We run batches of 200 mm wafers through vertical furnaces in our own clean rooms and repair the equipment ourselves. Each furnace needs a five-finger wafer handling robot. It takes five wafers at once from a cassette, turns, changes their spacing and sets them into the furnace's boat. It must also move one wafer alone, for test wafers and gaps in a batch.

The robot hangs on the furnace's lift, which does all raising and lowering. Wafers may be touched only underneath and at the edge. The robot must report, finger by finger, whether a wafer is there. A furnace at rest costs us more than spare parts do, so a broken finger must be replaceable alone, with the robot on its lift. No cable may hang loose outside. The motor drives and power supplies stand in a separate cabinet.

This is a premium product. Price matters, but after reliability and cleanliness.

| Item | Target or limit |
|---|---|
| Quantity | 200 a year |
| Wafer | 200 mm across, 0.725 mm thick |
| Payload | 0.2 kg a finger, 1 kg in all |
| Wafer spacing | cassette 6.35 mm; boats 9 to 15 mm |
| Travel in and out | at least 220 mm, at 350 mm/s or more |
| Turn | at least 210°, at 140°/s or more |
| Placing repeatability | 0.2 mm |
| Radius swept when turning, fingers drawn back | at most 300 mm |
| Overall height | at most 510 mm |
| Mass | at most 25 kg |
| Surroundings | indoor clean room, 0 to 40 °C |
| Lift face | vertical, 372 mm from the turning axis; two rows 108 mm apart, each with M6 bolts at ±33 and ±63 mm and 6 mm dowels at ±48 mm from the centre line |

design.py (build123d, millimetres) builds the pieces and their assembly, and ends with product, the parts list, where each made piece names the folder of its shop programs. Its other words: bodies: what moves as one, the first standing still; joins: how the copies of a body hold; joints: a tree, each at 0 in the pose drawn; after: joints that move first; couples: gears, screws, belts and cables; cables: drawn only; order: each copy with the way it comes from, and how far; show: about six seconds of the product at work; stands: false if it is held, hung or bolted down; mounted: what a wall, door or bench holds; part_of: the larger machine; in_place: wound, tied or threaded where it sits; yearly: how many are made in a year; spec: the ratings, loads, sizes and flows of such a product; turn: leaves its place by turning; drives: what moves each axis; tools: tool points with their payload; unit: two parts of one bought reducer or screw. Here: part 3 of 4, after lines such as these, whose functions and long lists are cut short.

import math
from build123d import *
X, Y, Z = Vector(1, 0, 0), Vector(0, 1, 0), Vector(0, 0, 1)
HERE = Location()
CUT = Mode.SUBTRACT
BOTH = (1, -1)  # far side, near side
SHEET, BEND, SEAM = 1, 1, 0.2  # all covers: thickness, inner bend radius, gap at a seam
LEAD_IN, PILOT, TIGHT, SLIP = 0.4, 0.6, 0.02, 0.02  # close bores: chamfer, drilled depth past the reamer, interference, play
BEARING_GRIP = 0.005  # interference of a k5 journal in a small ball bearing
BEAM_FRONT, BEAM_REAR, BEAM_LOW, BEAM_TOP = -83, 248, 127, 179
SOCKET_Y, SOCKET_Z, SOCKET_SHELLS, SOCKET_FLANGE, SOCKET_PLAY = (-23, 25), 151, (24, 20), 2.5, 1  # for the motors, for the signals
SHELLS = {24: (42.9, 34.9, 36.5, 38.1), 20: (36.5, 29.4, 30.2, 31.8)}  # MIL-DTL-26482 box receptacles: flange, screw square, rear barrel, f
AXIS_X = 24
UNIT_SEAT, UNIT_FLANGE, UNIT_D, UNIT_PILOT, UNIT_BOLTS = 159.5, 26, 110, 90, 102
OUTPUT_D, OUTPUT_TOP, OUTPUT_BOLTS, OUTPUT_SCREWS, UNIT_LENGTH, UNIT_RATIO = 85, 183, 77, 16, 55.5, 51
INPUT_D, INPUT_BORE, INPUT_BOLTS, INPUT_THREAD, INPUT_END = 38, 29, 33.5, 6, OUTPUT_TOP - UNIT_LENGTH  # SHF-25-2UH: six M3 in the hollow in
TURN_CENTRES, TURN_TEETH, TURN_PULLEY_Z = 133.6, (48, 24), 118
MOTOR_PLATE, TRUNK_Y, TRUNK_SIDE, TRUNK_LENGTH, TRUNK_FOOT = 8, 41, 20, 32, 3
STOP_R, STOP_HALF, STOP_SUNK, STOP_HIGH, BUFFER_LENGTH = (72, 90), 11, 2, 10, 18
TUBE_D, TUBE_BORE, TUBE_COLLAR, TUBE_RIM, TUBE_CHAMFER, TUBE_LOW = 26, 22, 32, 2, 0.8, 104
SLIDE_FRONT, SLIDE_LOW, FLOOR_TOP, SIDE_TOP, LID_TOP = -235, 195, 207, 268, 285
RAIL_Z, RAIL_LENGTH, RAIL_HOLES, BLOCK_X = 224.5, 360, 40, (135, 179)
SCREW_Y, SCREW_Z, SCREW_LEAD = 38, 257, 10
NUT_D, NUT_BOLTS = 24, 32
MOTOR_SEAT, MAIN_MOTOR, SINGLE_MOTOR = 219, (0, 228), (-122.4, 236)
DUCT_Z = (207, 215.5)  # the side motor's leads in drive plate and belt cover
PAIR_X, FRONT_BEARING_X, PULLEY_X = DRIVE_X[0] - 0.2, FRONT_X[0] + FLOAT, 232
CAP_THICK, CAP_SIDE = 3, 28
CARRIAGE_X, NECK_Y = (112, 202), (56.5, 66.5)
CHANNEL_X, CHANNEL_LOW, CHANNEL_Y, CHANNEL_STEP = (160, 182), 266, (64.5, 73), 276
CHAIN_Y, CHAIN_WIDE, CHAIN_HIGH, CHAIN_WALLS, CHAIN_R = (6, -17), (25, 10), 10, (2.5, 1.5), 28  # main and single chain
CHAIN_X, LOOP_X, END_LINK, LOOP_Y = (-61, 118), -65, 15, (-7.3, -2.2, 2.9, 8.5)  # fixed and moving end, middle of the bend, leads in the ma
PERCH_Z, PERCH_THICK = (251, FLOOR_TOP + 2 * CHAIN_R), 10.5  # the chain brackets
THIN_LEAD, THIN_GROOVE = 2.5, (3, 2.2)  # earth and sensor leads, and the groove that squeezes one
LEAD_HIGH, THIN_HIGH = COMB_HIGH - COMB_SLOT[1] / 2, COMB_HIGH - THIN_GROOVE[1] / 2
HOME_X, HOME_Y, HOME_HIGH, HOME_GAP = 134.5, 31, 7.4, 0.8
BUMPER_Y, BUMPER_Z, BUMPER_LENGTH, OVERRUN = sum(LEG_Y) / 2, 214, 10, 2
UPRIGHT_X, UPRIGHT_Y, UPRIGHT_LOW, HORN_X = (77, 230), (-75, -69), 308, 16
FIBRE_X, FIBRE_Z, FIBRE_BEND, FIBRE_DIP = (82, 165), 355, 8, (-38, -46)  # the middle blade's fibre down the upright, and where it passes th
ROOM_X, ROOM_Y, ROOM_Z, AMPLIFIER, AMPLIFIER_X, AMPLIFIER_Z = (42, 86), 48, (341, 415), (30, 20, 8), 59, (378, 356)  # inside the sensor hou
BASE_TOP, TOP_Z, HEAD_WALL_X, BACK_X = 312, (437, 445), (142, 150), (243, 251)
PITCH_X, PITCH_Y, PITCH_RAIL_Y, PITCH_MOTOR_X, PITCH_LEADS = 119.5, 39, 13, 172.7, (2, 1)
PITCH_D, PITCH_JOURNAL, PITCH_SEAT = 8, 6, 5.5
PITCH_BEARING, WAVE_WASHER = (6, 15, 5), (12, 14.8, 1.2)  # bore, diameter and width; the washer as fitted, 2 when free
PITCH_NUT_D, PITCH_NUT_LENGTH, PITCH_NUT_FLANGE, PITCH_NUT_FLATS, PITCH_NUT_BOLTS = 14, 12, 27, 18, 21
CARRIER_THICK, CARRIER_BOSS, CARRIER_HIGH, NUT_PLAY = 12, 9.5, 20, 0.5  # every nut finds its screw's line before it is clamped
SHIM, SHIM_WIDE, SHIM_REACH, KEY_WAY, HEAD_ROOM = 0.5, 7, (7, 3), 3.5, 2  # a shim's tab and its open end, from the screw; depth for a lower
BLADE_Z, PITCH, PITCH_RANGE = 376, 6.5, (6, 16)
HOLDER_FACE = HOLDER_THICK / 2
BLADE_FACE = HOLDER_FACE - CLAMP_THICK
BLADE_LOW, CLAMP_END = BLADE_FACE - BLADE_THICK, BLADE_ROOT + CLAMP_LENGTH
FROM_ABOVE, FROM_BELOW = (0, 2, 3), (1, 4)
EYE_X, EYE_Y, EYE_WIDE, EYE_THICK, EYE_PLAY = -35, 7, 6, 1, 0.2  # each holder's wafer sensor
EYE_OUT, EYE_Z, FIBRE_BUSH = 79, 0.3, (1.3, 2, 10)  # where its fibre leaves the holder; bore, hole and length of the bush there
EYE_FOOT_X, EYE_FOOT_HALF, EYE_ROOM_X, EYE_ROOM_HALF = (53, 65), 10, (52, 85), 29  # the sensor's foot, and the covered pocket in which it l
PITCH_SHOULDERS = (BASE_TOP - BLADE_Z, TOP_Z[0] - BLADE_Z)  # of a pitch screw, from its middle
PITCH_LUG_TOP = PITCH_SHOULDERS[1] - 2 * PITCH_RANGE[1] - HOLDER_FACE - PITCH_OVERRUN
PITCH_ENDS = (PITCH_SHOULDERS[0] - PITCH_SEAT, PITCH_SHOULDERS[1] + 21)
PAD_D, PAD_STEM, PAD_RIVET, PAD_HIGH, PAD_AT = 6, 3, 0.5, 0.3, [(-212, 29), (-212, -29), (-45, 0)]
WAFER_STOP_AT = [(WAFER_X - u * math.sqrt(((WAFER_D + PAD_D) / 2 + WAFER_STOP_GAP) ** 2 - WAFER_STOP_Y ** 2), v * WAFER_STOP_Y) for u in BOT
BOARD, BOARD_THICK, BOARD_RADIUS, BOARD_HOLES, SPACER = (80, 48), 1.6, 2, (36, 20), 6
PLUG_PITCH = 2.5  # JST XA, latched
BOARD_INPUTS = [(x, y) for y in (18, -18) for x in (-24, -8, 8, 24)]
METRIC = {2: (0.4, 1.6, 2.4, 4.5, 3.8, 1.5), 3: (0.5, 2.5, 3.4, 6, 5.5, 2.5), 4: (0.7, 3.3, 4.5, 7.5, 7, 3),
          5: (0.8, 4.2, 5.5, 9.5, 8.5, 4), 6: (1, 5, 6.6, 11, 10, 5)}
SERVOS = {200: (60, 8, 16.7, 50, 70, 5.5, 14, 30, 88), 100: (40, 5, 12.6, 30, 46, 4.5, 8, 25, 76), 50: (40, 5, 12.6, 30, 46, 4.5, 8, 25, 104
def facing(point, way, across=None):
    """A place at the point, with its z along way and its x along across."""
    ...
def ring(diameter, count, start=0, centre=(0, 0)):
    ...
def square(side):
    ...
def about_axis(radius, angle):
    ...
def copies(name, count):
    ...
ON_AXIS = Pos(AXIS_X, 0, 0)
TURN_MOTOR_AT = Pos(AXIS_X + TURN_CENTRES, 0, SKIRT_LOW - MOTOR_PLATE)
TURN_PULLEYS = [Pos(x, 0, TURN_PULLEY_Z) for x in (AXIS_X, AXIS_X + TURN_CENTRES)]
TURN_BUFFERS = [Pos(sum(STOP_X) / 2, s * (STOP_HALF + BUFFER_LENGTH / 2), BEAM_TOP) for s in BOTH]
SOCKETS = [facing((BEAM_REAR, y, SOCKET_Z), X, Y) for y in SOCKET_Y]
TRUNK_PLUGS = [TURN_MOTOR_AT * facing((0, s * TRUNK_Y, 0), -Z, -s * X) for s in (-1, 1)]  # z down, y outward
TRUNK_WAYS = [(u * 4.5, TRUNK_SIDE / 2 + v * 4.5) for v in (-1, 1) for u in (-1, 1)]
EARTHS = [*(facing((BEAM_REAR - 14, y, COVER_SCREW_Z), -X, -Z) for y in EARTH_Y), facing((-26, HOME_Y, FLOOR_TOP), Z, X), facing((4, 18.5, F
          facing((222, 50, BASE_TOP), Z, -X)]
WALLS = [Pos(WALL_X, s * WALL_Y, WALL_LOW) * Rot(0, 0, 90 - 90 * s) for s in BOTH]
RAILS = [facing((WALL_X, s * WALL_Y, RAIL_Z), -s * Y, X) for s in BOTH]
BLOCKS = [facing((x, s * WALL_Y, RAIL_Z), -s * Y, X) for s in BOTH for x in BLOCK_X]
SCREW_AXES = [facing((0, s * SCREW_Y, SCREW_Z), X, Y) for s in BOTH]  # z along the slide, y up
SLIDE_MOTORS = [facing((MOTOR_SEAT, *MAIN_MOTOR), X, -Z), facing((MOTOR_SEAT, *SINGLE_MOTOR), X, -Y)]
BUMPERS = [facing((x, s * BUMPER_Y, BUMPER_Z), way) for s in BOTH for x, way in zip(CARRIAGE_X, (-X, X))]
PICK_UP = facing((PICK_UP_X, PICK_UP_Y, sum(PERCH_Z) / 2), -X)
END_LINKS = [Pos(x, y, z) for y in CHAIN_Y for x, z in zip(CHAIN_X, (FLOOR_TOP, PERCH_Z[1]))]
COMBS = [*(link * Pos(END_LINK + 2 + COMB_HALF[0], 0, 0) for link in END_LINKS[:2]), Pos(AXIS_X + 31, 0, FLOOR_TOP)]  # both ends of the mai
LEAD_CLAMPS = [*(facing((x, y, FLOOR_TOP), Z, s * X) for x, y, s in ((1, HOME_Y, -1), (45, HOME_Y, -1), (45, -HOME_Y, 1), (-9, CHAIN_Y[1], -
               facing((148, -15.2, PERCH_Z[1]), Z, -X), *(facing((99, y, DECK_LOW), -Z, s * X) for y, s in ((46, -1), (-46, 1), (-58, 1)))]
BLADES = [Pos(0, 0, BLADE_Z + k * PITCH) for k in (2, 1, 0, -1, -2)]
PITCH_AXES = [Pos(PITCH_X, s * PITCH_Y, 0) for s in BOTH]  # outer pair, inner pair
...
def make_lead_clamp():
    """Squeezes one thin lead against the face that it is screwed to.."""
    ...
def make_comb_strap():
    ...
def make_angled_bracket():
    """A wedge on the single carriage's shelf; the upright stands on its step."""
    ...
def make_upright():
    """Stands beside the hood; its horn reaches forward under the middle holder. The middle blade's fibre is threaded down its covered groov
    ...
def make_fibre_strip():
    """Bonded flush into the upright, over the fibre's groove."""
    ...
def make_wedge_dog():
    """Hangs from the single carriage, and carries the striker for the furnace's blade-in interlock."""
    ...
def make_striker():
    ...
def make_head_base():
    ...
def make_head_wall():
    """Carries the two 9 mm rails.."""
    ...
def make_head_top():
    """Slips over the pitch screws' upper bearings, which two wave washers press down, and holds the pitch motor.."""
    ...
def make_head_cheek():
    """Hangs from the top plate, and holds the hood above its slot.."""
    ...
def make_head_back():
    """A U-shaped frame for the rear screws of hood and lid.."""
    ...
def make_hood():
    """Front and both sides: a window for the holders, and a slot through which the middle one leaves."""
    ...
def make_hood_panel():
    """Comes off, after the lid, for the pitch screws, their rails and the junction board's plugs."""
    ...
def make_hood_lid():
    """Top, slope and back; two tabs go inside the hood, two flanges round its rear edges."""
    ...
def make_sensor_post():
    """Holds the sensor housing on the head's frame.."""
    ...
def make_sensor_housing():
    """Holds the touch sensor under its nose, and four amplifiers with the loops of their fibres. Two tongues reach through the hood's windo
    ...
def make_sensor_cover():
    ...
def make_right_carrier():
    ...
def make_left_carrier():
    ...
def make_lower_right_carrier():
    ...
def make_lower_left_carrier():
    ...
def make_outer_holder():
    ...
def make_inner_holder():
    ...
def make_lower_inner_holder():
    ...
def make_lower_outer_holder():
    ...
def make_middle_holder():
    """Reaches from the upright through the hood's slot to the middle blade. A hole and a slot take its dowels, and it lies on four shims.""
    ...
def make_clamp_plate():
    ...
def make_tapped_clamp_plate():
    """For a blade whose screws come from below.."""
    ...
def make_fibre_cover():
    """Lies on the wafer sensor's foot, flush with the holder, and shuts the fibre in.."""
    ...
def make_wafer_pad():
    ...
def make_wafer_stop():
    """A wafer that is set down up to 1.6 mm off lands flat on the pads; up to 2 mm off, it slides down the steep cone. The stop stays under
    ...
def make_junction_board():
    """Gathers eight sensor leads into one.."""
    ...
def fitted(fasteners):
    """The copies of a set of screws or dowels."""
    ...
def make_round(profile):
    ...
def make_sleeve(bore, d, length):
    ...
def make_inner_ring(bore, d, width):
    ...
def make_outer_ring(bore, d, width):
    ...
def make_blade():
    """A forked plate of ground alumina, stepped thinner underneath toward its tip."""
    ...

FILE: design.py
def make_wafer_sensor():
    """A flat fibre head on a steel arm, whose two beams cross on the wafer's underside."""
    with BuildPart() as head:
        prism(Z, (BLADE_LOW, BLADE_LOW + EYE_THICK), slot(((EYE_X + EYE_FOOT_X[0]) / 2, EYE_Y), EYE_FOOT_X[0] - EYE_X, EYE_WIDE))
        prism(Z, (BLADE_LOW, BLADE_FACE), oblong(EYE_FOOT_X, (EYE_Y - EYE_FOOT_HALF, EYE_Y + EYE_FOOT_HALF), 1))
        clearance(EYE_SCREWS, EYE_SCREWS.own)
    return head.part


def make_shim():
    """Slides in round its loosened screw."""
    tab, end = SHIM_REACH
    with BuildPart() as shim:
        prism(Z, (0, SHIM), oblong((-tab, end), (-SHIM_WIDE / 2, SHIM_WIDE / 2), 0.5))
        prism(Z, (0, SHIM), slot((end / 2, 0), end, 3.2), CUT)
    return shim.part


def make_amplifier():
    """The fibre is clamped in its +x end, beside its lead."""
    long, wide, high = AMPLIFIER
    with BuildPart() as case:
        prism(Z, (0, high), oblong((-long / 2, long / 2), (-wide / 2, wide / 2), 1))
        clearance(AMPLIFIER_SCREWS, AMPLIFIER_SCREWS.own)
    return case.part


def make_servo_case(watts):
    """z = 0 is the flange's face; the power and encoder plugs sit on its +y side."""
    side, flange, corner, pilot, circle, hole, shaft, _, length = SERVOS[watts]
    half = side / 2
    octagon = [(u * a, v * b) for u, v, flip in ((1, 1, 1), (-1, 1, -1), (-1, -1, 1), (1, -1, -1)) for a, b in ((half, half - corner), (half - corner, half))[::flip]]
    with BuildPart() as case:
        prism(Z, (-flange, 0), oblong((-half, half), (-half, half), 4))
        prism(Z, (18 - length, -flange), octagon)
        turned([(0, -length), (half - 2.5, -length), (half - 1, 1.5 - length), (half - 1, 18 - length), (pilot / 2, 18 - length), (pilot / 2, 2.5), (0, 2.5)])
        for x, z in ((6, -30), (-6, 14 - length)):
            prism(Y, (half - 5, half + 7), oblong((x - 5, x + 5), (z - 7, z + 7), 1.5))
        holes([HERE], shaft + 0.1, 2.5, 22 - length)
        holes([HERE], side / 2 + 0.6, -11, 27 - length)
        holes([Pos(*p) for p in ring(circle, 4, 45)], hole, 0, -flange)
    return case.part


def make_servo_rotor(watts):
    side, *_, shaft, out, length = SERVOS[watts]
    r = shaft / 2
    with BuildPart() as rotor:
        turned([(0, 22.5 - length), (r, 22.5 - length), (r, 27.1 - length), (side / 4, 27.1 - length), (side / 4, -11.1), (r, -11.1), (r, out - 0.5), (r - 0.5, out), (0, out)])
        prism(Z, (4, out), oblong((-r, r), (r - 0.5, r + 1)), CUT)
    return rotor.part


def make_reducer_case():
    """Outer ring of the crossed roller bearing, end cover and flexspline."""
    low, r, bore = UNIT_SEAT - UNIT_FLANGE, UNIT_D / 2, INPUT_D / 2 + 0.05
    with BuildPart() as case:
        turned([(bore, low), (r, low), (r, UNIT_SEAT), (UNIT_PILOT / 2 - 0.01, UNIT_SEAT), (UNIT_PILOT / 2 - 0.01, UNIT_SEAT + 3), (42.55, UNIT_SEAT + 3), (42.55, 157), (44.55, 152), (42.55, 147),
                (42.55, low + 6), (31.6, low + 6), (31.6, 175), (31, 175), (31, low + 6), (bore, low + 6)])
        clearance(UNIT_SCREWS, UNIT_SCREWS.own)
    return case.part


def make_reducer_output():
    """Inner ring of the crossed roller bearing, circular spline and output face."""
    r, bore = OUTPUT_D / 2, INPUT_D / 2 + 0.05
    with BuildPart() as output:
        turned([(33, 144), (r, 144), (r, 147), (44.5, 152), (r, 157), (r, OUTPUT_TOP), (bore, OUTPUT_TOP), (bore, 177), (31.65, 177), (31.65, 163), (33, 163)])
        holes([Pos(*p, OUTPUT_TOP) for p in ring(OUTPUT_BOLTS, OUTPUT_SCREWS, 180 / OUTPUT_SCREWS)], 4, 0, -10.5)
    return output.part


def make_wave_generator():
    r, low = INPUT_D / 2, INPUT_END
    with BuildPart() as shaft:
        turned([(INPUT_BORE / 2, low), (r - 0.3, low), (r, low + 0.3), (r, 164), (30.95, 164), (30.95, 175), (r, 175), (r, OUTPUT_TOP - 1), (INPUT_BORE / 2, OUTPUT_TOP - 1)])
        holes([Pos(*p, low) for p in ring(INPUT_BOLTS, 6)], INPUT_SCREWS.d, INPUT_THREAD, 0)
    return shaft.part


def tip_radius(teeth, pitch):
    """HTD pulleys: the pitch line lies in the belt, above the tips."""
    return teeth * pitch / (2 * math.pi) - {3: 0.38, 5: 0.57}[pitch]


def toothed(teeth, pitch, open_end=False):
    """A pulley's body for a belt 9 wide, which lies about z = 6. A belt slides on over an open end."""
    r = tip_radius(teeth, pitch)
    with BuildSketch() as rim:
        Circle(r)
        with PolarLocations(r - 0.12 * pitch, teeth):
            Circle(0.3 * pitch, mode=CUT)
    prism(Z, (1, 12 if open_end else 11), rim.sketch)
    for z in (0,) if open_end else (0, 11):
        turned(oblong((0, r + 0.6 * pitch), (z, z + 1)))


def make_pulley(teeth, pitch, bore, hub=0, open_end=False):
    """The set screw comes from +y."""
    with BuildPart() as pulley:
        toothed(teeth, pitch, open_end)
        if hub:
            turned(oblong((0, hub / 2), (-7.5, 0)))
        holes([HERE], bore, 12, -8)
        holes([facing((0, 0, -4 if hub else 6), Y)], 4 if hub else 3, hub / 2 if hub else tip_radius(teeth, pitch), 0)
    return pulley.part


def make_reducer_pulley():
    """Centres on the reducer's input, and is screwed to its end face; the cable tube passes through it."""
    face = INPUT_END - TURN_PULLEY_Z
    with BuildPart() as pulley:
        toothed(TURN_TEETH[0], 5)
        holes([HERE], TUBE_D + 2, face, 0)
        seat([Pos(0, 0, 12)], INPUT_D + SLIP, 12 - face)
        holes([HERE], INPUT_BOLTS + 7.5, face - INPUT_SCREWS.grip, 0)
        clearance(INPUT_SCREWS, [Pos(0, 0, -TURN_PULLEY_Z) * place for place in INPUT_SCREWS.own])
    return pulley.part


def make_belt(wheels, back):
    """A closed band round (x, y, radius) wheels listed anticlockwise."""
    def loop(more):
        runs = []
        for (x0, y0, r0), (x1, y1, r1) in zip(wheels, wheels[1:] + wheels[:1]):
            out = math.atan2(y1 - y0, x1 - x0) - math.acos((r0 - r1) / math.hypot(x1 - x0, y1 - y0))
            normal = Vector(math.cos(out), math.sin(out))
            runs.append((Vector(x0, y0) + normal * (r0 + more), Vector(x1, y1) + normal * (r1 + more)))
        with BuildSketch(mode=Mode.PRIVATE) as face:
            with BuildLine():
                for (a, b), (c, _) in zip(runs, runs[1:] + runs[:1]):
                    Line(a, b)
                    TangentArc(b, c, tangent=b - a)
            make_face()
        return face.sketch
    with BuildPart() as belt:
        prism(Z, (1.5, 10.5), loop(back))
        prism(Z, (1.5, 10.5), loop(0.01), CUT)
    return belt.part


GUIDES = {15: (10, 16, 32, 42, 20, 25, 4), 9: (6.5, 10, 20, 28.9, 10, 15, 3)}  # rail height; block height, width, length; its holes along, across and deep


def make_rail(width, length, screws):
    high = GUIDES[width][0]
    with BuildPart() as rail:
        prism(Z, (0, high), oblong((-length / 2, length / 2), (-width / 2, width / 2)))
        for s in BOTH:
            prism(X, (-length / 2, length / 2), [(s * width / 2, high - 3.2), (s * (width / 2 - 0.9), high - 2.2), (s * width / 2, high - 1.2)], CUT)
        clearance(screws, screws.own, sunk=high)
    return rail.part


def make_block(width):
    rail, high, wide, length, along, across, deep = GUIDES[width]
    gap = width / 2 + 0.04
    way = [(gap, 0), (gap, rail - 3.15), (gap - 0.86, rail - 2.2), (gap, rail - 1.25), (gap, rail + 0.3)]
    with BuildPart() as block:
        prism(Z, (high / 4, high), oblong((6 - length / 2, length / 2 - 6), (-wide / 2, wide / 2)))
        prism(Z, (high / 4, high - 0.5), oblong((-length / 2, length / 2), (0.3 - wide / 2, wide / 2 - 0.3)))
        prism(X, (-length / 2, length / 2), way + [(-y, z) for y, z in way[::-1]], CUT)
        holes([Pos(u * along / 2, v * across / 2, high) for u in BOTH for v in BOTH], 3, 0, -deep)
    return block.part


def make_ball_screw():
    """z runs along the slide: floating journal, track, fixed journal with its locknut thread, pulley seat."""
    front, end, journal = FRONT_BEARING_X, PULLEY_X + 12, (8 + BEARING_GRIP) / 2
    with BuildPart() as screw:
        turned([(0, front), (3.6, front), (journal, front + 0.4), (journal, front + 6), (5.5, front + 6), (6, front + 6.5), (6, PAIR_X), (5, PAIR_X), (5, PAIR_X + 17.5), (4, PAIR_X + 17.5),
                (4, end - 0.5), (3.5, end), (0, end)])
        prism(Z, (PULLEY_X + 1, end), oblong((-4, 4), (3.5, 5)), CUT)
    return screw.part


def make_ball_nut():
    front = CARRIAGE_X[0] - 10
    with BuildPart() as nut:
        turned([(6.03, front), (20, front), (20, front + 10), (NUT_D / 2, front + 10), (NUT_D / 2, front + 48), (NUT_D / 2 - 0.5, front + 48.5), (6.03, front + 48.5)])
        prism(Z, (front, front + 50), oblong((-15, 15), (-21, 21)), Mode.INTERSECT)
        clearance(NUT_SCREWS, NUT_SCREWS.own)
    return nut.part


def make_pitch_screw():
    """A right-hand track above the middle and a left-hand one below it, two journals, and a pulley seat with a flat.."""
    r, journal, tail = PITCH_D / 2, (PITCH_JOURNAL + BEARING_GRIP) / 2, (PITCH_JOURNAL - SLIP / 2) / 2
    (low, high), (foot, end) = PITCH_SHOULDERS, PITCH_ENDS
    with BuildPart() as screw:
        turned([(0, foot), (journal - LEAD_IN, foot), (journal, foot + LEAD_IN), (journal, low), (r, low), (r, high), (journal, high), (journal, high + PITCH_SEAT),
                (tail, high + PITCH_SEAT + 0.5), (tail, end - LEAD_IN), (tail - LEAD_IN, end), (0, end)])
        prism(Z, (end - 11, end), oblong((-r, 0.5 - PITCH_JOURNAL / 2), (-r, r)), CUT)
    return screw.part


def make_pitch_nut():
    """z = 0 is the flange's seat.."""
    r, bore, end, flange = PITCH_NUT_D / 2, PITCH_D / 2 + 0.03, -PITCH_NUT_LENGTH, PITCH_NUT_SCREWS.grip
    with BuildPart() as nut:
        turned([(bore, end), (r - LEAD_IN, end), (r, end + LEAD_IN), (r, 0), (PITCH_NUT_FLANGE / 2, 0), (PITCH_NUT_FLANGE / 2, flange), (bore, flange)])
        prism(Z, (end, flange), oblong((-PITCH_NUT_FLANGE, PITCH_NUT_FLANGE), (-PITCH_NUT_FLATS / 2, PITCH_NUT_FLATS / 2)), Mode.INTERSECT)
        clearance(PITCH_NUT_SCREWS, PITCH_NUT_SCREWS.own)
    return nut.part


def make_end_link(k):
    """A chain's mounting link, open above; the chain snaps on at x = 0."""
    half, (side, floor) = CHAIN_WIDE[k] / 2, CHAIN_WALLS
    with BuildPart() as link:
        prism(X, (0, END_LINK), oblong((-half, half), (0, CHAIN_HIGH)))
        prism(X, (0, END_LINK), oblong((side - half, half - side), (floor, CHAIN_HIGH)), CUT)
        countersunk(LINK_SCREWS)
    return link.part


def make_turn_buffer():
    with BuildPart() as buffer:
        Box(STOP_R[1] - STOP_R[0], BUFFER_LENGTH, STOP_HIGH, align=(Align.CENTER, Align.CENTER, Align.MIN))
    return buffer.part


def make_locknut():
    with BuildPart() as nut:
        turned([(5, 0), (6.75, 0), (9, 1.3), (9, 4), (5, 4)])
        with PolarLocations(9, 4):
            Box(4, 3, 12, mode=CUT)
    return nut.part


def make_home_sensor():
    """Senses on top, at its origin; the lead leaves at -x."""
    with BuildPart() as sensor:
        prism(Z, (0, HOME_HIGH), oblong((-19, 4), (-4, 4), 0.8))
        turned(oblong((0, 1.1), (-1.3, 0)), [Pos(2.5, 0, 0)])
        clearance(SENSOR_SCREWS, SENSOR_SCREWS.own, sunk=4)
    return sensor.part


def make_socket(shell):
    """A box-mount receptacle with a keyed shell; z = 0 is the panel."""
    side, holes_apart, barrel, front = SHELLS[shell]
    r = front / 2
    with BuildPart() as socket:
        prism(Z, (0, SOCKET_FLANGE), oblong((-side / 2, side / 2), (-side / 2, side / 2), 3.5))
        turned([(0, -16), (barrel / 2, -16), (barrel / 2, 0), (r, 0), (r, 17), (r - 2, 17), (r - 2, 6), (0, 6)])
        prism(Z, (6, 17), oblong((-1, 1), (r - 3.5, r - 1.5)))
        holes(square(holes_apart), METRIC[SOCKET_SCREWS.d][2], SOCKET_FLANGE, 0)
    return socket.part


def make_trunk_plug():
    """A frame for four latched plug pairs with cord grips. Each lead has its own, 8 x 8 across, which passes every slot and the cable tube."""
    half, side = TRUNK_LENGTH / 2, TRUNK_SIDE / 2
    with BuildPart() as plug:
        prism(X, (-half, half), oblong((-side, side), (0, TRUNK_SIDE), 1.5))
        prism(Z, (0, TRUNK_FOOT), oblong((-half, half), (0, side + 10), 2))
        holes([facing((0, *way), X) for way in TRUNK_WAYS], 5.2, half, -half)
        clearance(TRUNK_SCREWS, TRUNK_SCREWS.own)
    return plug.part


def make_earth_lug():
    with BuildPart() as lug:
        turned(oblong((0, 4), (0, EARTH_SCREWS.grip)))
        prism(Z, (0, EARTH_SCREWS.grip), oblong((0, 7), (-1.8, 1.8)))
        prism(X, (7, 14), oblong((-1.8, 1.8), (0, 3.6), 1.2))
        holes([HERE], 4.3, EARTH_SCREWS.grip, 0)
    return lug.part


if __name__ == "__main__":
    small, large, drive = tip_radius(20, 3), tip_radius(TURN_TEETH[0], 5), tip_radius(TURN_TEETH[1], 5)
    belt_plane = facing((PULLEY_X, 0, 0), X, Y)
    pair_at = [axis * Pos(0, 0, PAIR_X + k * 6) for axis in SCREW_AXES for k in range(2)]
    front_at = [axis * Pos(0, 0, FRONT_BEARING_X) for axis in SCREW_AXES]
    pitch_at = [axis * Pos(0, 0, z) for axis in PITCH_AXES for z in (BASE_TOP - PITCH_BEARING[2], TOP_Z[0])]

    def each(places, piece):
        return [place * piece for place in places]

    assembly = Compound(children=[
        HERE * make_beam(),  # Beam-1
        HERE * make_far_rib(),  # Far rib-1
        HERE * make_near_rib(),  # Near rib-1
        HERE * make_flange(),  # Flange-1
        HERE * make_lower_cover(),  # Lower cover-1
        *each(SOCKETS[:1], make_socket(SOCKET_SHELLS[0])),  # Motor socket
        *each(SOCKETS[1:], make_socket(SOCKET_SHELLS[1])),  # Signal socket
        *each(EARTHS, make_earth_lug()),  # Earth lug
        *each(TRUNK_PLUGS[:1], make_trunk_plug()),  # Motor trunk plug
        *each(TRUNK_PLUGS[1:], make_trunk_plug()),  # Signal trunk plug
        ON_AXIS * make_reducer_case(),  # Reducer case and flexspline-1
        ON_AXIS * make_reducer_output(),  # Reducer output-1
        ON_AXIS * make_wave_generator(),  # Wave generator-1
        TURN_MOTOR_AT * make_turn_motor_plate(),  # Turn motor plate-1
        TURN_MOTOR_AT * Rot(0, 0, -90) * make_servo_case(200),  # Turn motor-1
        TURN_MOTOR_AT * make_servo_rotor(200),  # Turn rotor-1
        TURN_PULLEYS[0] * make_reducer_pulley(),  # Reducer pulley-1
        TURN_PULLEYS[1] * make_pulley(TURN_TEETH[1], 5, 14, 28),  # Turn motor pulley-1
        TURN_PULLEYS[0] * make_belt([(0, 0, large), (TURN_CENTRES, 0, drive)], 1.7),  # Turn belt-1
        HERE * make_turn_stop(),  # Turn stop-1
        *each(TURN_BUFFERS, make_turn_buffer()),  # Turn buffer
        HERE * make_hub(),  # Hub-1
        ON_AXIS * Pos(0, 0, SLIDE_LOW) * make_cable_tube(),  # Cable tube-1
        HERE * make_trough_floor(),  # Trough floor-1
        *each(WALLS, make_trough_wall()),  # Trough wall
        HERE * make_front_plate(),  # Front plate-1
        HERE * make_front_cover(),  # Front cover-1
        HERE * make_drive_plate(),  # Drive plate-1
        HERE * make_belt_cover(),  # Belt cover-1
        HERE * make_motor_box_wall(),  # Motor box wall-1
        HERE * make_motor_box_post(),  # Motor box post-1
        HERE * make_motor_cover(),  # Motor cover-1
        HERE * make_far_side_cover(),  # Far side cover-1
        HERE * make_near_side_cover(),  # Near side cover-1
        HERE * make_slide_lid(),  # Slide lid-1
        HERE * make_angle_tab(),  # Angle tab-1
        *each(RAILS, make_rail(15, RAIL_LENGTH, RAIL_SCREWS)),  # Slide rail
        *each(BLOCKS, make_block(15)),  # Slide block
        *each(SCREW_AXES, make_ball_screw()),  # Ball screw
        *each(SCREW_AXES, make_ball_nut()),  # Ball nut
        *each(pair_at, make_inner_ring(10, 22, 6)),  # Fixed bearing inner ring
        *each(pair_at, make_outer_ring(10, 22, 6)),  # Fixed bearing outer ring
        *each(front_at, make_inner_ring(8, 19, 6)),  # Floating bearing inner ring
        *each(front_at, make_outer_ring(8, 19, 6)),  # Floating bearing outer ring
        *each([axis * Pos(0, 0, PAIR_X - CAP_THICK) for axis in SCREW_AXES], make_bearing_cap()),  # Bearing cap
        *each([axis * Pos(0, 0, PAIR_X + 12) for axis in SCREW_AXES], make_locknut()),  # Locknut
        *each(SLIDE_MOTORS, make_servo_case(100)),  # Slide motor
        *each(SLIDE_MOTORS, make_servo_rotor(100)),  # Slide rotor
        *each(SERVO_PLATES, make_servo_plate()),  # Servo plate
        *each(MOTOR_PULLEYS, make_pulley(20, 3, 8, open_end=True)),  # Motor pulley
        *each(SCREW_PULLEYS, make_pulley(20, 3, 8)),  # Pulley

        belt_plane * make_belt([(*MAIN_MOTOR, small), (SCREW_Y, SCREW_Z, small)], 1.2),  # Main belt-1
        belt_plane * make_belt([(*SINGLE_MOTOR, small), (-SCREW_Y, SCREW_Z, small)], 1.2),  # Single belt-1
        *each([*BUMPERS, PICK_UP], make_round([(0, -6), (2, -6), (2, 0), (5, 0), (5, BUMPER_LENGTH - 1), (4, BUMPER_LENGTH), (0, BUMPER_LENGTH)])),  # Slide buffer
        HERE * make_main_carriage(),  # Main carriage-1
        HERE * make_single_carriage(),  # Single carriage-1
        HERE * make_lead_guard(),  # Lead guard-1
        HERE * make_main_chain_bracket(),  # Main chain bracket-1
        HERE * make_single_chain_bracket(),  # Single chain bracket-1
        *each(END_LINKS[:2], make_end_link(0)),  # Main end link
        *each(END_LINKS[2:], make_end_link(1)),  # Single end link
        *each(COMBS[:2], make_chain_comb()),  # Chain comb
        COMBS[2] * make_cable_comb(),  # Cable comb-1
        *each(LEAD_CLAMPS, make_lead_clamp()),  # Lead clamp
        *each(COMBS, make_comb_strap()),  # Comb strap
        HERE * make_angled_bracket(),  # Angled bracket-1
        HERE * make_upright(),  # Upright-1
        HERE * make_fibre_strip(),  # Fibre strip-1
        HERE * make_wedge_dog(),  # Wedge dog-1
        HERE * make_striker(),  # Striker-1
        HERE * make_head_base(),  # Head base-1
        HERE * make_head_wall(),  # Head wall-1
        HERE * make_head_top(),  # Head top-1
        HERE * make_head_cheek(),  # Head cheek-1
        HERE * make_head_back(),  # Head back-1
        HERE * make_hood(),  # Hood-1
        HERE * make_hood_panel(),  # Hood panel-1
        HERE * make_hood_lid(),  # Hood lid-1
        HERE * make_sensor_post(),  # Sensor post-1
        HERE * make_sensor_housing(),  # Sensor housing-1
        HERE * make_sensor_cover(),  # Sensor cover-1
        *each(BLADES, make_wafer_sensor()),  # Wafer sensor
        *each(AMPLIFIERS, make_amplifier()),  # Fibre amplifier
        TOUCH * make_round([(0, -10), (2.5, -10), (2.5, 0), (3, 0), (3, 18), (4, 18), (4, 27), (1, 28), (1, 42), (0, 43)]),  # Touch sensor-1
        DECK_WAY * make_round([(3.9, -4), (4.7, -4), (5.3, -3.4), (5.3, -SHEET), (4.95, -SHEET), (4.95, 0), (6.5, 0), (6.5, 1.2), (3.9, 1.2)]),  # Lead bush-1
        *each(HOME_SENSORS, make_home_sensor()),  # Home sensor
        *each(PITCH_RAILS, make_rail(9, 120, PITCH_RAIL_SCREWS)),  # Pitch rail
        *each(PITCH_BLOCKS, make_block(9)),  # Pitch block
        PITCH_AXES[0] * Pos(0, 0, BLADE_Z) * make_pitch_screw(),  # Outer pitch screw-1
        PITCH_AXES[1] * Pos(0, 0, BLADE_Z) * make_pitch_screw(),  # Inner pitch screw-1
        PITCH_NUTS[0] * make_pitch_nut(),  # Top nut-1
        PITCH_NUTS[1] * make_pitch_nut(),  # Lower nut-1
        PITCH_NUTS[2] * make_pitch_nut(),  # Bottom nut-1
        PITCH_NUTS[3] * make_pitch_nut(),  # Upper nut-1
        CARRIERS[0] * make_right_carrier(),  # Right carrier-1
        CARRIERS[1] * make_lower_right_carrier(),  # Lower right carrier-1
        CARRIERS[2] * make_lower_left_carrier(),  # Lower left carrier-1
        CARRIERS[3] * make_left_carrier(),  # Left carrier-1
        *each(pitch_at, make_inner_ring(*PITCH_BEARING)),  # Pitch bearing inner ring
        *each(pitch_at, make_outer_ring(*PITCH_BEARING)),  # Pitch bearing outer ring
        *each([place * Pos(0, 0, PITCH_BEARING[2]) for place in pitch_at[1::2]], make_sleeve(*WAVE_WASHER)),  # Wave washer
        PITCH_MOTOR_AT * make_servo_case(50),  # Pitch motor-1
        PITCH_MOTOR_AT * make_servo_rotor(50),  # Pitch rotor-1
        *each(PITCH_PULLEYS, make_pulley(20, 3, PITCH_JOURNAL)),  # Pitch pulley
        Pos(0, 0, TOP_Z[1] + 1) * make_belt([(PITCH_X, -PITCH_Y, small), (PITCH_MOTOR_X, 0, small), (PITCH_X, PITCH_Y, small)], 1.2),  # Pitch belt-1
        BLADES[0] * make_outer_holder(),  # Outer holder-1
        BLADES[1] * make_inner_holder(),  # Inner holder-1
        BLADES[2] * make_middle_holder(),  # Middle holder-1
        BLADES[3] * make_lower_inner_holder(),  # Lower inner holder-1
        BLADES[4] * make_lower_outer_holder(),  # Lower outer holder-1
        *each(SHIMS, make_shim()),  # Levelling shim
        *each(BLADES, make_blade()),  # Blade
        *each([BLADES[k] for k in FROM_ABOVE], make_clamp_plate()),  # Clamp plate
        *each([BLADES[k] for k in FROM_BELOW], make_tapped_clamp_plate()),  # Tapped clamp plate
        *each(BLADES, make_fibre_cover()),  # Fibre cover
        *each([BLADES[k] * facing((EYE_OUT, EYE_ROOM_HALF, EYE_Z), Y) for k in CARRIED], make_sleeve(FIBRE_BUSH[0], FIBRE_BUSH[1] + 2 * TIGHT, FIBRE_BUSH[2])),  # Fibre bush
        *each([blade * Pos(*spot, BLADE_FACE) for blade in BLADES for spot in PAD_AT], make_wafer_pad()),  # Wafer pad
        *each([blade * Pos(*spot, BLADE_FACE) for blade in BLADES for spot in WAFER_STOP_AT], make_wafer_stop()),  # Wafer stop
        *each(BOARDS, make_junction_board()),  # Junction board
        *each([board * Pos(*spot, -SPACER) for board in BOARDS for spot in BOARD_SPOTS], make_sleeve(3.2, 6, SPACER)),  # Board spacer
        *fitted(RIB_SCREWS),  # Rib screw
        *fitted(RIB_PINS),  # Rib dowel
        *fitted(FLANGE_SCREWS),  # Flange screw
        *fitted(FLANGE_DOWELS),  # Flange dowel
        *fitted(COVER_SCREWS),  # Lower cover screw
        *fitted(COVER_END_SCREWS),  # Lower cover end screw
        *fitted(SOCKET_SCREWS),  # Socket screw
        *fitted(UNIT_SCREWS),  # Reducer screw
        *fitted(INPUT_SCREWS),  # Reducer pulley screw
        *fitted(HUB_SCREWS),  # Hub screw
        *fitted(TURN_MOTOR_SCREWS),  # Turn motor screw
        *fitted(TRUNK_SCREWS),  # Trunk plug screw
        *fitted(EARTH_SCREWS),  # Earth screw
        *fitted(PLATE_SCREWS),  # Motor plate screw
        *fitted(TURN_GRUBS),  # Turn pulley set screw
        *fitted(STOP_SCREWS),  # Turn stop screw
        *fitted(TURN_HOME_PIN),  # Turn home pin
        *fitted(HUB_PIN),  # Hub dowel
        *fitted(FLOOR_SCREWS),  # Floor screw
        *fitted(WALL_SCREWS),  # Wall screw
        *fitted(RAIL_SCREWS),  # Rail screw
        *fitted(BLOCK_SCREWS),  # Block screw
        *fitted(SLIDE_HOME_PINS),  # Slide home pin
        *fitted(SLIDE_STOPS),  # Slide stop pin
        *fitted(NUT_SCREWS),  # Ball nut screw
        *fitted(FRONT_SCREWS),  # Front plate screw
        *fitted(FRONT_PINS),  # Front plate dowel
        *fitted(DRIVE_SCREWS),  # Drive plate screw
        *fitted(DRIVE_PINS),  # Drive plate dowel
        *fitted(CAP_SCREWS),  # Bearing cap screw
        *fitted(SERVO_SCREWS),  # Servo flange screw
        *fitted(MOTOR_SCREWS),  # Slide motor screw
        *fitted(GRUBS),  # Pulley set screw
        *fitted(PITCH_GRUBS),  # Pitch pulley set screw
        *fitted(BELT_COVER_SCREWS),  # Belt cover screw
        *fitted(BOX_WALL_SCREWS),  # Motor box wall screw
        *fitted(BOX_TOP_SCREWS),  # Motor cover screw
        *fitted(BOX_SIDE_SCREW),  # Motor cover side screw
        *fitted(BOX_CORNER_SCREW),  # Motor cover corner screw
        *fitted(FAR_SCREWS),  # Far cover screw
        *fitted(NEAR_SCREWS),  # Near cover screw
        *fitted(TAB_SCREWS),  # Tab screw with thread lock
        *fitted(FRONT_COVER_SCREWS),  # Front cover screw
        *fitted(LID_SCREWS),  # Lid screw
        *fitted(COMB_SCREWS),  # Comb screw
        *fitted(LEAD_CLAMP_SCREWS),  # Lead clamp screw
        *fitted(LINK_SCREWS),  # End link screw
        *fitted(MAIN_PERCH_SCREWS),  # Main chain bracket screw
        *fitted(SINGLE_PERCH_SCREWS),  # Single chain bracket screw
        *fitted(GUARD_SCREWS),  # Lead guard screw
        *fitted(SENSOR_SCREWS),  # Home sensor screw
        *fitted(BOARD_SCREWS),  # Board screw
        *fitted(BRACKET_SCREWS),  # Bracket screw
        *fitted(BRACKET_PINS),  # Bracket dowel
        *fitted(UPRIGHT_SCREWS),  # Upright screw
        *fitted(UPRIGHT_STOP),  # Upright stop pin
        *fitted(ARM_SCREWS),  # Middle holder screw
        *fitted(ARM_PINS),  # Middle holder dowel
        *fitted(DOG_SCREWS),  # Dog screw
        *fitted(STRIKER_SCREWS),  # Striker screw
        *fitted(HEAD_SCREWS),  # Head screw
        *fitted(HEAD_PINS),  # Head dowel
        *fitted(HEAD_WALL_SCREWS),  # Head wall screw
        *fitted(HEAD_WALL_PINS),  # Head wall dowel
        *fitted(TOP_SCREWS),  # Head top screw
        *fitted(TOP_PINS),  # Head top dowel
        *fitted(CHEEK_SCREWS),  # Cheek screw
        *fitted(PITCH_RAIL_SCREWS),  # Pitch rail screw
        *fitted(CARRIER_SCREWS),  # Carrier screw
        *fitted(PITCH_NUT_SCREWS),  # Pitch nut screw
        *fitted(HOLDER_SCREWS),  # Holder screw
        *fitted(REAR_HOLDER_SCREWS),  # Rear holder screw
        *fitted(LOWER_HOLDER_SCREWS),  # Lower holder screw
        *fitted(HOLDER_PINS),  # Holder dowel
        *fitted(PITCH_HOME_PIN),  # Pitch home pin
        *fitted(PITCH_MOTOR_SCREWS),  # Pitch motor screw
        *fitted(CLAMP_SCREWS),  # Clamp screw
        *fitted(UNDER_SCREWS),  # Under clamp screw
        *fitted(EYE_SCREWS),  # Wafer sensor screw
        *fitted(BLADE_PINS),  # Blade dowel
        *fitted(FAR_HOOD_SCREWS),  # Far hood screw
        *fitted(NEAR_HOOD_SCREWS),  # Near hood screw
        *fitted(POST_SCREWS),  # Sensor post screw
        *fitted(HOUSING_SCREWS),  # Sensor housing screw
        *fitted(HOUSING_PINS),  # Sensor housing dowel
        *fitted(STACK_SCREWS),  # Amplifier stack screw
        *fitted(AMPLIFIER_SCREWS),  # Amplifier screw
        *fitted(SENSOR_COVER_SCREWS),  # Sensor cover screw
        *fitted(FAR_LID_SCREWS),  # Far hood lid screw
        *fitted(NEAR_LID_SCREWS),  # Near hood lid screw
    ])

# ---------------------------------------------------------------- product

ALU, SHEET_STEEL = "aluminium 6061-T6", "stainless steel 304"
ANODISED, BRUSHED = "aluminium", "stainless steel"
POCKET_Z = SLIDE_LOW + 6.6  # of a lead that lies in the floor's pockets


def made(names, material, finish, **more):
    return {name: {"folder": name.lower().replace(" ", "_"), "material": material, "finish": finish, **more} for name in names.split(", ")}


def bought(name, grams, finish="steel", threads=(), **more):
    return {"bought": name, "grams": grams, "finish": finish, **({"threads": list(threads)} if threads else {}), **more}


def screw_thread(male, d, start, end, pitch=None):
    return {"male": male, "d": d, "pitch": pitch or METRIC[d][0], "from": list(start), "to": list(end)}


def block_threads(width):
    _, high, _, _, along, across, deep = GUIDES[width]
    return [screw_thread(False, 3, (u * along / 2, v * across / 2, high), (u * along / 2, v * across / 2, high - deep)) for u in BOTH for v in BOTH]


def one(*names):
    return [name if name[-1].isdigit() else f"{name}-1" for name in names]


def some(name, *numbers):
    return [f"{name}-{k}" for k in numbers]


def part(fasteners, k, of):
    """The k-th of so many equal shares of a set."""
    n = len(fasteners.copies) // of
    return fasteners.copies[k * n:k * n + n]


def all_of(*sets):
    return [name for fasteners in sets for name in fasteners.copies]


def put(names, way=None, travel=60):
    return {"put": one(*names.split(", ")) if isinstance(names, str) else names, **({"from": list(way), "travel": travel} if way else {})}


def fit(fasteners, names=None, travel=None):
    """Steps that drive the screws or press the dowels of a set, each along its axis."""
    ways = {}
    for name, place in zip(fasteners.copies, fasteners.places):
        if names is None or name in names:
            way = (place * Pos(0, 0, 1)).position - place.position
            ways.setdefault(tuple(round(v) for v in way), []).append(name)
    return [put(group, way, travel or fasteners.length + 10) for way, group in ways.items()]


def group(name, *steps):
    return {"group": name, "steps": list(steps)}


def lead(d, colour, *runs):
    """A cable through corners, each run on one body, rounded to 3.2 diameters or to a corner's fourth number."""
    corners = [(body, Vector(x, y, z), max([3.2 * d, *radius])) for body, *points in runs for x, y, z, *radius in points]
    ways = [(b[1] - a[1]).normalized() for a, b in zip(corners, corners[1:])]
    through = [(*corners[0][:2], ways[0])]
    for (body, p, radius), a, b in zip(corners[1:], ways, ways[1:]):
        half = math.radians(a.get_angle(b)) / 2
        if half < 0.01:
            through.append((body, p, a))
            continue
        reach, middle = radius * math.tan(half), p + (b - a).normalized() * radius * (1 / math.cos(half) - 1)
        through += [(body, p - a * reach, a), *([(body, middle, (a + b).normalized())] if half > 0.4 else []), (body, p + b * reach, b)]
    through.append((*corners[-1][:2], ways[-1]))
    return {"d": d, "finish": colour, "through": [[body, [round(v, 2) for v in p], [round(v, 3) for v in way]] for body, p, way in through]}


def in_tube(angle, thin=False):
    """A lead's lane in the cable tube; the thin ones lie at its wall, between the thick."""
    return about_axis(9.6 if thin else 7.5, angle)


def at_socket(side, aside=0, up=0, x=BEAM_REAR - 16):
    return x, SOCKET_Y[side > 0] + aside, SOCKET_Z + up


def to_hub(lane, side, k, *start):
    """From a contact of a socket, or from start, through a trunk plug, down in a bight that takes the turn's twist, and to its lane in the cable tube."""
    contact = ring(13, 5, 90)[k + (k == 3)]
    _, across, level = (TRUNK_PLUGS[side > 0] * Pos(0, *TRUNK_WAYS[k])).position
    low, rise, drop = 32 - 6 * k, 204 + 3 * k, 116 + 2 * k
    start = start or (at_socket(side, *contact), at_socket(side, *contact, rise), (rise, across, level))
    return "base", *start, (drop, across, level), (drop - 14, across, low), (*lane, low)


def slide_lead(colour, lane, side, k, *points):
    """Out of the cable tube, through a comb, and down into the floor's pockets."""
    angle, y, high = 43 * lane, 5.1 * lane, FLOOR_TOP + LEAD_HIGH
    return lead(5, colour, to_hub(in_tube(angle), side, k), ("slide", (*in_tube(angle), high), (AXIS_X + 44, y, high), (AXIS_X + 76, y, POCKET_Z), *points))


def side_motor_lead(colour, lane, side, y, x, plug):
    """On under the main motor, through the drive plate, along the belt cover's duct, and back to the side motor."""
    duct = sum(DUCT_Z) / 2
    return slide_lead(colour, lane, side, 1, (135, 5.1 * lane, POCKET_Z), (165, y, POCKET_Z), (182, y, POCKET_Z), (196, y, duct), (x, y, duct), (x, plug[1], duct), (*plug, duct))


def chain_bend(y, low):
    return [["slide", [LOOP_X - CHAIN_R * math.sin(turn), y, low + CHAIN_R * (1 - math.cos(turn))], [-math.cos(turn), 0, math.sin(turn)]] for turn in map(math.radians, (45, 90, 135, 180))]


def chain(k, body):
    low, out = FLOOR_TOP + CHAIN_HIGH / 2, (CHAIN_WIDE[k] - CHAIN_WALLS[0]) / 2
    return [{"d": CHAIN_WALLS[0], "finish": "black plastic",
             "through": [["slide", [CHAIN_X[0], y, low], [-1, 0, 0]], *chain_bend(y, low), [body, [CHAIN_X[1], y, low + 2 * CHAIN_R], [1, 0, 0]]]} for y in (CHAIN_Y[k] - out, CHAIN_Y[k] + out)]

def chained(d, colour, y, high, fixed, moving):
    """A lead through a chain, so high over its links' underside: fixed are its runs up to the chain's fixed end, moving its run from the other end on."""
    low = FLOOR_TOP + high
    *before, (body, *points) = fixed
    cable = lead(d, colour, *before, (body, *points, (LOOP_X, y, low)))
    rest = lead(d, colour, (moving[0], (CHAIN_X[1], y, low + 2 * CHAIN_R), *moving[1:]))
    return {**cable, "through": cable["through"] + chain_bend(y, low) + rest["through"]}


def up_channel(k, y, *points):
    """From the main chain's comb, under the lead guard and up into the head."""
    x, lane, low = CHANNEL_X[1] - 4.4 - 5.1 * k, CHAIN_Y[0] + LOOP_Y[k], CHANNEL_LOW + 2.7
    return "head", (x, lane, low), (x, y, low), (x, y, points[0][2]), *points


def head_lead(colour, k, side, way, *points):
    lane, y, low = in_tube(223 - 43 * k), CHAIN_Y[0] + LOOP_Y[k], FLOOR_TOP + LEAD_HIGH
    return chained(5, colour, y, LEAD_HIGH, [to_hub(lane, side, way), ("slide", (*lane, low), (-26, y, low))], up_channel(k, 62.5, *points))


def in_clamp(k, along=0):
    """A point on the line of a lead clamp's groove, so far from its middle along x."""
    return tuple((LEAD_CLAMPS[k] * Pos(0, 0, THIN_GROOVE[1] / 2)).position + along * X)


def out_of_tube(lane, k, along):
    """Out of the cable tube's mouth, and along the floor through a lead clamp."""
    x, y, z = in_clamp(k, along)
    return (*lane, z + 0.15), (lane[0], y, z), (x, y, z)


def from_board(plug, k, lane, low):
    """From a plug of the beam's board, through a lead clamp under the deck, down in a bight, and to its lane in the cable tube."""
    under, (rear, y, z), (front, _, _) = board_input(0, plug, 17), in_clamp(k, 17), in_clamp(k, -17)
    return "base", board_input(0, plug), under, (rear, y, under[2]), (rear, y, z), (front, y, z), (front, y, low), (*lane, low)


def at_lug(k, out=0):
    """A point on the line of an earth lug's barrel."""
    return tuple((EARTHS[k] * Pos(14 + out, 0, 1.8)).position)


def at_amplifier(k, side, out=0):
    """A point before an amplifier's fibre (side 1) or lead (side -1)."""
    return tuple((AMPLIFIERS[k] * Pos(AMPLIFIER[0] / 2 + out, 5 * side, AMPLIFIER[2] / 2)).position)


def board_input(board, k, height=0):
    return tuple((BOARDS[board] * Pos(*BOARD_INPUTS[k], BOARD_THICK + height)).position)


def eye_lead(k, tail, d=2, aside=0):
    """From the sensor housing, between its tongues and along the hood's far side to the head's board."""
    y, z = 58.5, BLADE_Z + 6 - 3 * k + aside
    x, plug_y, plug_z = Vector(board_input(1, k)) - Y * PLUG_PITCH * (aside < 0)
    return lead(d, "grey plastic", ("head", *(Vector(p) + Z * aside for p in tail), (ROOM_X[1], y, z), (x, y, z), (x, plug_y, z), (x, plug_y, plug_z)))


def fibre(k, body):
    """From a holder's sensor, under its cover and out of its side, and in a loop that rolls with the pitch to its amplifier."""
    level, lane = BLADES[k].position.Z + EYE_Z, EYE_OUT + 1.5 * k
    (_, y, z), turn = at_amplifier(k, 1), ROOM_Z[0] + 5 if k < 2 else ROOM_Z[1] - 14
    return lead(1.2, "black plastic", (body, (EYE_FOOT_X[1], EYE_Y, level), (EYE_OUT, EYE_Y, level, FIBRE_BEND), (EYE_OUT, 43, level)),
                ("head", (lane, 43, turn), (lane, y, turn), (lane, y, z), at_amplifier(k, 1)))


def middle_fibre():
    """From the middle holder's sensor, down the upright and the carriage's channel to its amplifier; it crosses no joint."""
    (front, rear), y, (_, port, low), step = FIBRE_X, UPRIGHT_Y[1] - 1.9, at_amplifier(2, 1), CHANNEL_STEP + 3
    level, under = BLADE_Z + EYE_Z, BLADE_Z - HOLDER_FACE + 1
    return lead(1.2, "black plastic", ("middle blade", (EYE_FOOT_X[1], EYE_Y, level), (front, EYE_Y, level, FIBRE_BEND), (front, FIBRE_DIP[0], level), (front, FIBRE_DIP[1], under),
                                       (front, y, under), (front, y, FIBRE_Z, FIBRE_BEND), (rear, y, FIBRE_Z, FIBRE_BEND), (rear, y, step), (rear, -62, step), (rear, -62, low),
                                       (rear, port, low), at_amplifier(2, 1)))


def middle_lead():
    """From the beam's board, up the cable tube and through the single chain to the middle blade's amplifier."""
    lane, y, high = in_tube(251.5, thin=True), CHAIN_Y[1], CHAIN_WALLS[1] + THIN_LEAD / 2
    link, end = PERCH_Z[1] + high, CHAIN_X[1] + END_LINK
    return chained(THIN_LEAD, "grey plastic", y, high,
                   [from_board(4, 7, lane, 38), ("slide", (*lane, in_clamp(3)[2] + 0.15), in_clamp(3, 11), in_clamp(3, -11), (CHAIN_X[0] + END_LINK + 6, y, FLOOR_TOP + high))],
                   ("middle blade", (CHAIN_X[1] + 2, y, link), (end + 1.5, y + 1.2, link), in_clamp(4, -8.5), in_clamp(4, 9.5), at_amplifier(2, -1, 3), at_amplifier(2, -1)))


def home_lead(k, plug, angle):
    """From the beam's board, up the cable tube and along the floor to the home sensor of a slide."""
    lane, (x, y, z) = in_tube(angle, thin=True), (HOME_SENSORS[k] * Pos(-19, 0, HOME_HIGH / 2)).position
    return lead(THIN_LEAD, "grey plastic", from_board(plug, k + 4, lane, 46), ("slide", *out_of_tube(lane, k, 30), (x - 15, y, z), (x, y, z)))


def clamp_screws(k):
    """The set that clamps a blade, and that blade's share of it."""
    screws, among = (CLAMP_SCREWS, FROM_ABOVE) if k in FROM_ABOVE else (UNDER_SCREWS, FROM_BELOW)
    return screws, part(screws, among.index(k), len(among))


def blade_set(k):
    return [f"Blade-{k + 1}", CLAMP_COPIES[k], f"Wafer sensor-{k + 1}", f"Fibre cover-{k + 1}", *clamp_screws(k)[1], *part(EYE_SCREWS, k, 5), *part(BLADE_PINS, k, 5),
            *some("Wafer pad", *range(3 * k + 1, 3 * k + 4)), *some("Wafer stop", *range(4 * k + 1, 4 * k + 5))]


HOLDER_COPIES = one("Outer holder", "Inner holder", "Middle holder", "Lower inner holder", "Lower outer holder")
CLAMP_COPIES = ["Clamp plate-1", "Tapped clamp plate-1", "Clamp plate-2", "Clamp plate-3", "Tapped clamp plate-2"]
CARRIER_COPIES = one("Right carrier", "Lower right carrier", "Lower left carrier", "Left carrier")
COMB_COPIES, SHIM_COPIES = ["Chain comb-1", "Chain comb-2", "Cable comb-1"], copies("Levelling shim", len(SHIMS))
NUT_COPIES = one("Top nut", "Lower nut", "Bottom nut", "Upper nut")


def shims(*carriers):
    return [name for k in carriers for name in SHIM_COPIES[3 * k:3 * k + 3]]


def carrier_set(k):
    sets, among = ((HOLDER_SCREWS, REAR_HOLDER_SCREWS), UPPER) if k in UPPER else ((LOWER_HOLDER_SCREWS,), LOWER)
    return [CARRIER_COPIES[k], NUT_COPIES[k], f"Pitch block-{k + 1}", HOLDER_COPIES[CARRIED[k]], *blade_set(CARRIED[k]), *shims(k), f"Fibre bush-{k + 1}",
            *(name for fasteners in (CARRIER_SCREWS, PITCH_NUT_SCREWS, HOLDER_PINS) for name in part(fasteners, k, 4)), *(name for screws in sets for name in part(screws, among.index(k), 2))]


def lead_clamp_set(*clamps):
    return [name for k in clamps for name in (f"Lead clamp-{k + 1}", *part(LEAD_CLAMP_SCREWS, k, len(LEAD_CLAMPS)))]


def screw_set(k):
    return [f"Ball screw-{k + 1}", f"Locknut-{k + 1}", f"Pulley-{k + 1}", GRUBS.copies[k + 3], f"Floating bearing inner ring-{k + 1}", *some("Fixed bearing inner ring", 2 * k + 1, 2 * k + 2)]


def carriage_set(k):
    side = ("Main", "Single")[k]
    return [f"Ball nut-{k + 1}", *some("Slide block", 2 * k + 1, 2 * k + 2), *part(BLOCK_SCREWS, k, 2), *part(NUT_SCREWS, k, 2), SLIDE_HOME_PINS.copies[k], *some("Slide buffer", 2 * k + 1, 2 * k + 2),
            f"{side} chain bracket-1", f"{side} end link-2", *part(LINK_SCREWS, 2 * k + 1, 4), *(MAIN_PERCH_SCREWS, SINGLE_PERCH_SCREWS)[k].copies]


def bearing(name, k, way, travel=30):
    return put([f"{name} inner ring-{k}", f"{name} outer ring-{k}"], way, travel)


def blade_steps(k):
    bush = [put([f"Fibre bush-{CARRIED.index(k) + 1}"], Y, 20)] if k in CARRIED else []
    return [group(f"blade {k + 1}", put([f"Blade-{k + 1}"]), put(blade_set(k)[-7:], Z, 10)),
            group(f"finger {k + 1}", put([HOLDER_COPIES[k]]), *fit(BLADE_PINS, part(BLADE_PINS, k, 5)), *bush, put([f"Wafer sensor-{k + 1}"], Z), put([f"Fibre cover-{k + 1}"], Z),
                  *fit(EYE_SCREWS, part(EYE_SCREWS, k, 5)), put([f"@blade {k + 1}"], Z), put([CLAMP_COPIES[k]], Z), *fit(*clamp_screws(k)))]


def finger_steps(carriers, way):
    """Each finger comes in from the front, and then goes onto its carrier's dowels; its shims slide in after it."""
    return [*({"put": [f"@finger {CARRIED[k] + 1}"], "path": [[0, 0, way * HOLDER_PINS.out], [-380, 0, 0]]} for k in carriers), put(shims(*carriers), -X, 40)]


def carrier_steps(k):
    return group(f"carrier {k + 1}", put([CARRIER_COPIES[k]]), *fit(HOLDER_PINS, part(HOLDER_PINS, k, 4)), *(fit(PITCH_HOME_PIN) if k == 0 else []))


def spindle_steps(name, side, upper, lower, first_bearing):
    """Each carrier goes on sideways between the nuts, and then along the screw over its own. For the second, the first nut is run up a little."""
    lugs = {0: PITCH_LUG_TOP - CARRIER_THICK}  # they pass under the nut's flange
    first, second = ({"put": [f"@carrier {k + 1}"], "path": [[0, 0, -up * (lugs.get(k, PITCH_NUT_LENGTH) + 0.5)], [0, -side * 40, 0]]} for k, up in ((upper, 1), (lower, -1)))
    aside = {copy: [0, 0, 3] for copy in (NUT_COPIES[upper], CARRIER_COPIES[upper], *part(HOLDER_PINS, upper, 4))}
    return group(f"{name.lower()} spindle", put([f"{name} pitch screw-1", NUT_COPIES[upper], NUT_COPIES[lower]]), first, {**second, **({"aside": aside} if side < 0 else {})},
                 bearing("Pitch bearing", first_bearing, -Z), bearing("Pitch bearing", first_bearing + 1, Z))


def link_steps(side, k):
    return [put([f"{side} end link-{k % 2 + 1}"], Z), *fit(LINK_SCREWS, part(LINK_SCREWS, k, 4))]


def earth_steps(k, way):
    return [put([f"Earth lug-{k + 1}"], way), *fit(EARTH_SCREWS, EARTH_SCREWS.copies[k:k + 1])]


def wall_steps(k, side, bracket_screws, *more):
    """The carriage's shoulder is pressed onto its blocks while their screws are tightened."""
    inward = -Y * BOTH[k]
    return group(f"wall {k + 1}", put([f"Trough wall-{k + 1}"]), put([f"Slide rail-{k + 1}"], inward), *fit(RAIL_SCREWS, part(RAIL_SCREWS, k, 2)),
                 put([f"Slide block-{2 * k + 1}"], X, 120), put([f"Slide block-{2 * k + 2}"], X, 80), put([f"{side} carriage-1"], inward, 120),
                 *fit(BLOCK_SCREWS, part(BLOCK_SCREWS, k, 2)), *fit(SLIDE_HOME_PINS, SLIDE_HOME_PINS.copies[k:k + 1]),
                 put([f"Slide buffer-{2 * k + 1}"], -X, 20), put([f"Slide buffer-{2 * k + 2}"], X, 20),
                 put([f"{side} chain bracket-1"], inward), *fit(bracket_screws), *link_steps(side, 2 * k + 1), *more)


def servo_steps(k, case, rotor, way):
    return group(f"servo {k + 1}", put([case, rotor]), put([f"Servo plate-{k + 1}"], way, 40), *fit(SERVO_SCREWS, part(SERVO_SCREWS, k, 3)))


def motor_fixing(k, screws, names, way, travel=60):
    """A servo on its plate goes into its seat, and gets its pulley."""
    return [put([f"@servo {k + 1}"], -way, travel), *fit(screws, names), put([f"Motor pulley-{k + 1}"], way, 40), *fit(GRUBS, GRUBS.copies[k:k + 1])]


def comb_steps(k):
    return [put([COMB_COPIES[k]], Z), put([f"Comb strap-{k + 1}"], Z), *fit(COMB_SCREWS, part(COMB_SCREWS, k, 3))]


def lead_clamp_steps(way, *clamps):
    return [put(lead_clamp_set(*clamps)[::3], way), *fit(LEAD_CLAMP_SCREWS, lead_clamp_set(*clamps))]


def hinge(name, on, at, axis):
    return {"name": name, "type": "hinge", "on": on, "moves": name, "at": list(at), "axis": list(axis)}


def blade_slide(name, k):
    return {"name": name, "type": "slide", "on": "head", "moves": name, "at": [HEAD_WALL_X[0], PITCH_RAIL_Y * (1 if abs(k) == 2 else -1), BLADE_Z + k * PITCH], "axis": [0, 0, 1],
            "range": sorted(k * (p - PITCH) for p in PITCH_RANGE)}


REDUCER = "strain wave reducer SHF-25-50-2UH, hollow, with crossed roller output bearing"
SERVO = "AC servo motor {} W 200 V, {} N m, 3000 rpm, with battery-less absolute encoder{}"
BALL_SCREW = "ball screw 12 x 10 with preloaded flange nut, 477 long"
PITCH_SCREW = "miniature ball screw 8 x {}, right and left hand, 151.5 long, with two timed flange nuts, wipers and clean-room grease"
CHAIN = "clean-room cable chain {} x 10, bend radius 28, 275 long, with two end links"
ANGULAR = "angular contact ball bearing 71900 10x22x6"
POWER, SIGNAL, EARTH_LANE = "black rubber", "black plastic", in_tube(108.5, thin=True)
PLAIN_STEEL = (UNIT_SCREWS, INPUT_SCREWS, HUB_SCREWS, SLIDE_STOPS, TURN_HOME_PIN, SLIDE_HOME_PINS, PITCH_HOME_PIN)  # for strength, or for the inductive sensors to see

product = {
    "name": "Five-finger wafer handling robot",
    "yearly": 200,
    "stands": False, "mounted": ["Flange-1"], "part_of": "vertical furnace",
    "pieces": {
        **made("Beam, Far rib, Near rib, Flange, Turn motor plate, Hub, Trough floor, Trough wall, Front plate, Drive plate, Belt cover, Motor box wall, Motor box post, "
               "Main carriage, Single carriage, Angled bracket, Upright, Wedge dog, Head base, Head wall, Head top, Head cheek, Head back, Sensor housing, "
               "Right carrier, Left carrier, Lower right carrier, Lower left carrier, Cable comb, Chain comb, Lead clamp, Turn stop, Servo plate, Main chain bracket, "
               "Single chain bracket, Sensor post", ALU, ANODISED),
        **made("Lower cover, Front cover, Motor cover, Far side cover, Near side cover, Slide lid, Angle tab, Hood, Hood panel, Hood lid, Sensor cover, Bearing cap, Clamp plate, "
               "Tapped clamp plate, Fibre cover, Fibre strip, Comb strap, Lead guard", SHEET_STEEL, BRUSHED),
        **made("Striker", "stainless steel 430", BRUSHED),
        **made("Outer holder, Inner holder, Middle holder, Lower inner holder, Lower outer holder", "stainless steel 303", BRUSHED),
        **made("Wafer pad, Wafer stop", "PPSU", "#dcded0 plastic", set=True),
        **made("Cable tube", "acetal (POM)", "white plastic"),
        **made("Junction board", "FR4", "green"),
        "Blade": bought("alumina end effector for 200 mm wafers, ground, static-dissipative, 282 x 75 x 2", 137, "#dcded0 ceramic", material="alumina ceramic"),
        **{name: bought(PITCH_SCREW.format(lead), grams, BRUSHED) for lead, names in zip(PITCH_LEADS, (("Outer pitch screw", "Top nut", "Bottom nut"), ("Inner pitch screw", "Upper nut", "Lower nut")))
           for name, grams in zip(names, (52, 20, 20))},
        **{f"{side} end link": bought(CHAIN.format(wide), grams, "black plastic", material="PA6") for side, wide, grams in zip(("Main", "Single"), CHAIN_WIDE, (2, 1))},
        "Motor socket": bought("circular receptacle MIL-DTL-26482 24-31, 31 contacts, service I, 600 V 13 A", 60, "aluminium"),
        "Signal socket": bought("circular receptacle MIL-DTL-26482 20-41, 41 contacts, 7.5 A", 45, "aluminium"),
        "Motor trunk plug": bought("frame with four latched in-line plug pairs with cord grips, 15 contacts, 250 V 5 A", 16, "black plastic"),
        "Signal trunk plug": bought("frame with four latched in-line plug pairs with cord grips, 30 contacts, 50 V 1 A", 16, "black plastic"),
        "Earth lug": bought("serrated ring terminal M4 for 0.75 mm2, tinned copper", 0.8),
        "Reducer case and flexspline": bought(REDUCER, 1000),
        "Reducer output": bought(REDUCER, 720, threads=[screw_thread(False, 4, (*p, OUTPUT_TOP), (*p, OUTPUT_TOP - 10.5)) for p in ring(OUTPUT_BOLTS, OUTPUT_SCREWS, 180 / OUTPUT_SCREWS)]),
        "Wave generator": bought(REDUCER, 380, threads=[screw_thread(False, 3, (*p, INPUT_END), (*p, INPUT_END + INPUT_THREAD)) for p in ring(INPUT_BOLTS, 6)]),
        "Turn motor": bought(SERVO.format(200, 0.64, ""), 650, "black paint"),
        "Turn rotor": bought(SERVO.format(200, 0.64, ""), 200),
        "Slide motor": bought(SERVO.format(100, 0.32, ""), 330, "black paint"),
        "Slide rotor": bought(SERVO.format(100, 0.32, ""), 80),
        "Pitch motor": bought(SERVO.format(50, 0.16, " and 24 V holding brake 0.32 N m"), 450, "black paint"),
        "Pitch rotor": bought(SERVO.format(50, 0.16, " and 24 V holding brake 0.32 N m"), 80),
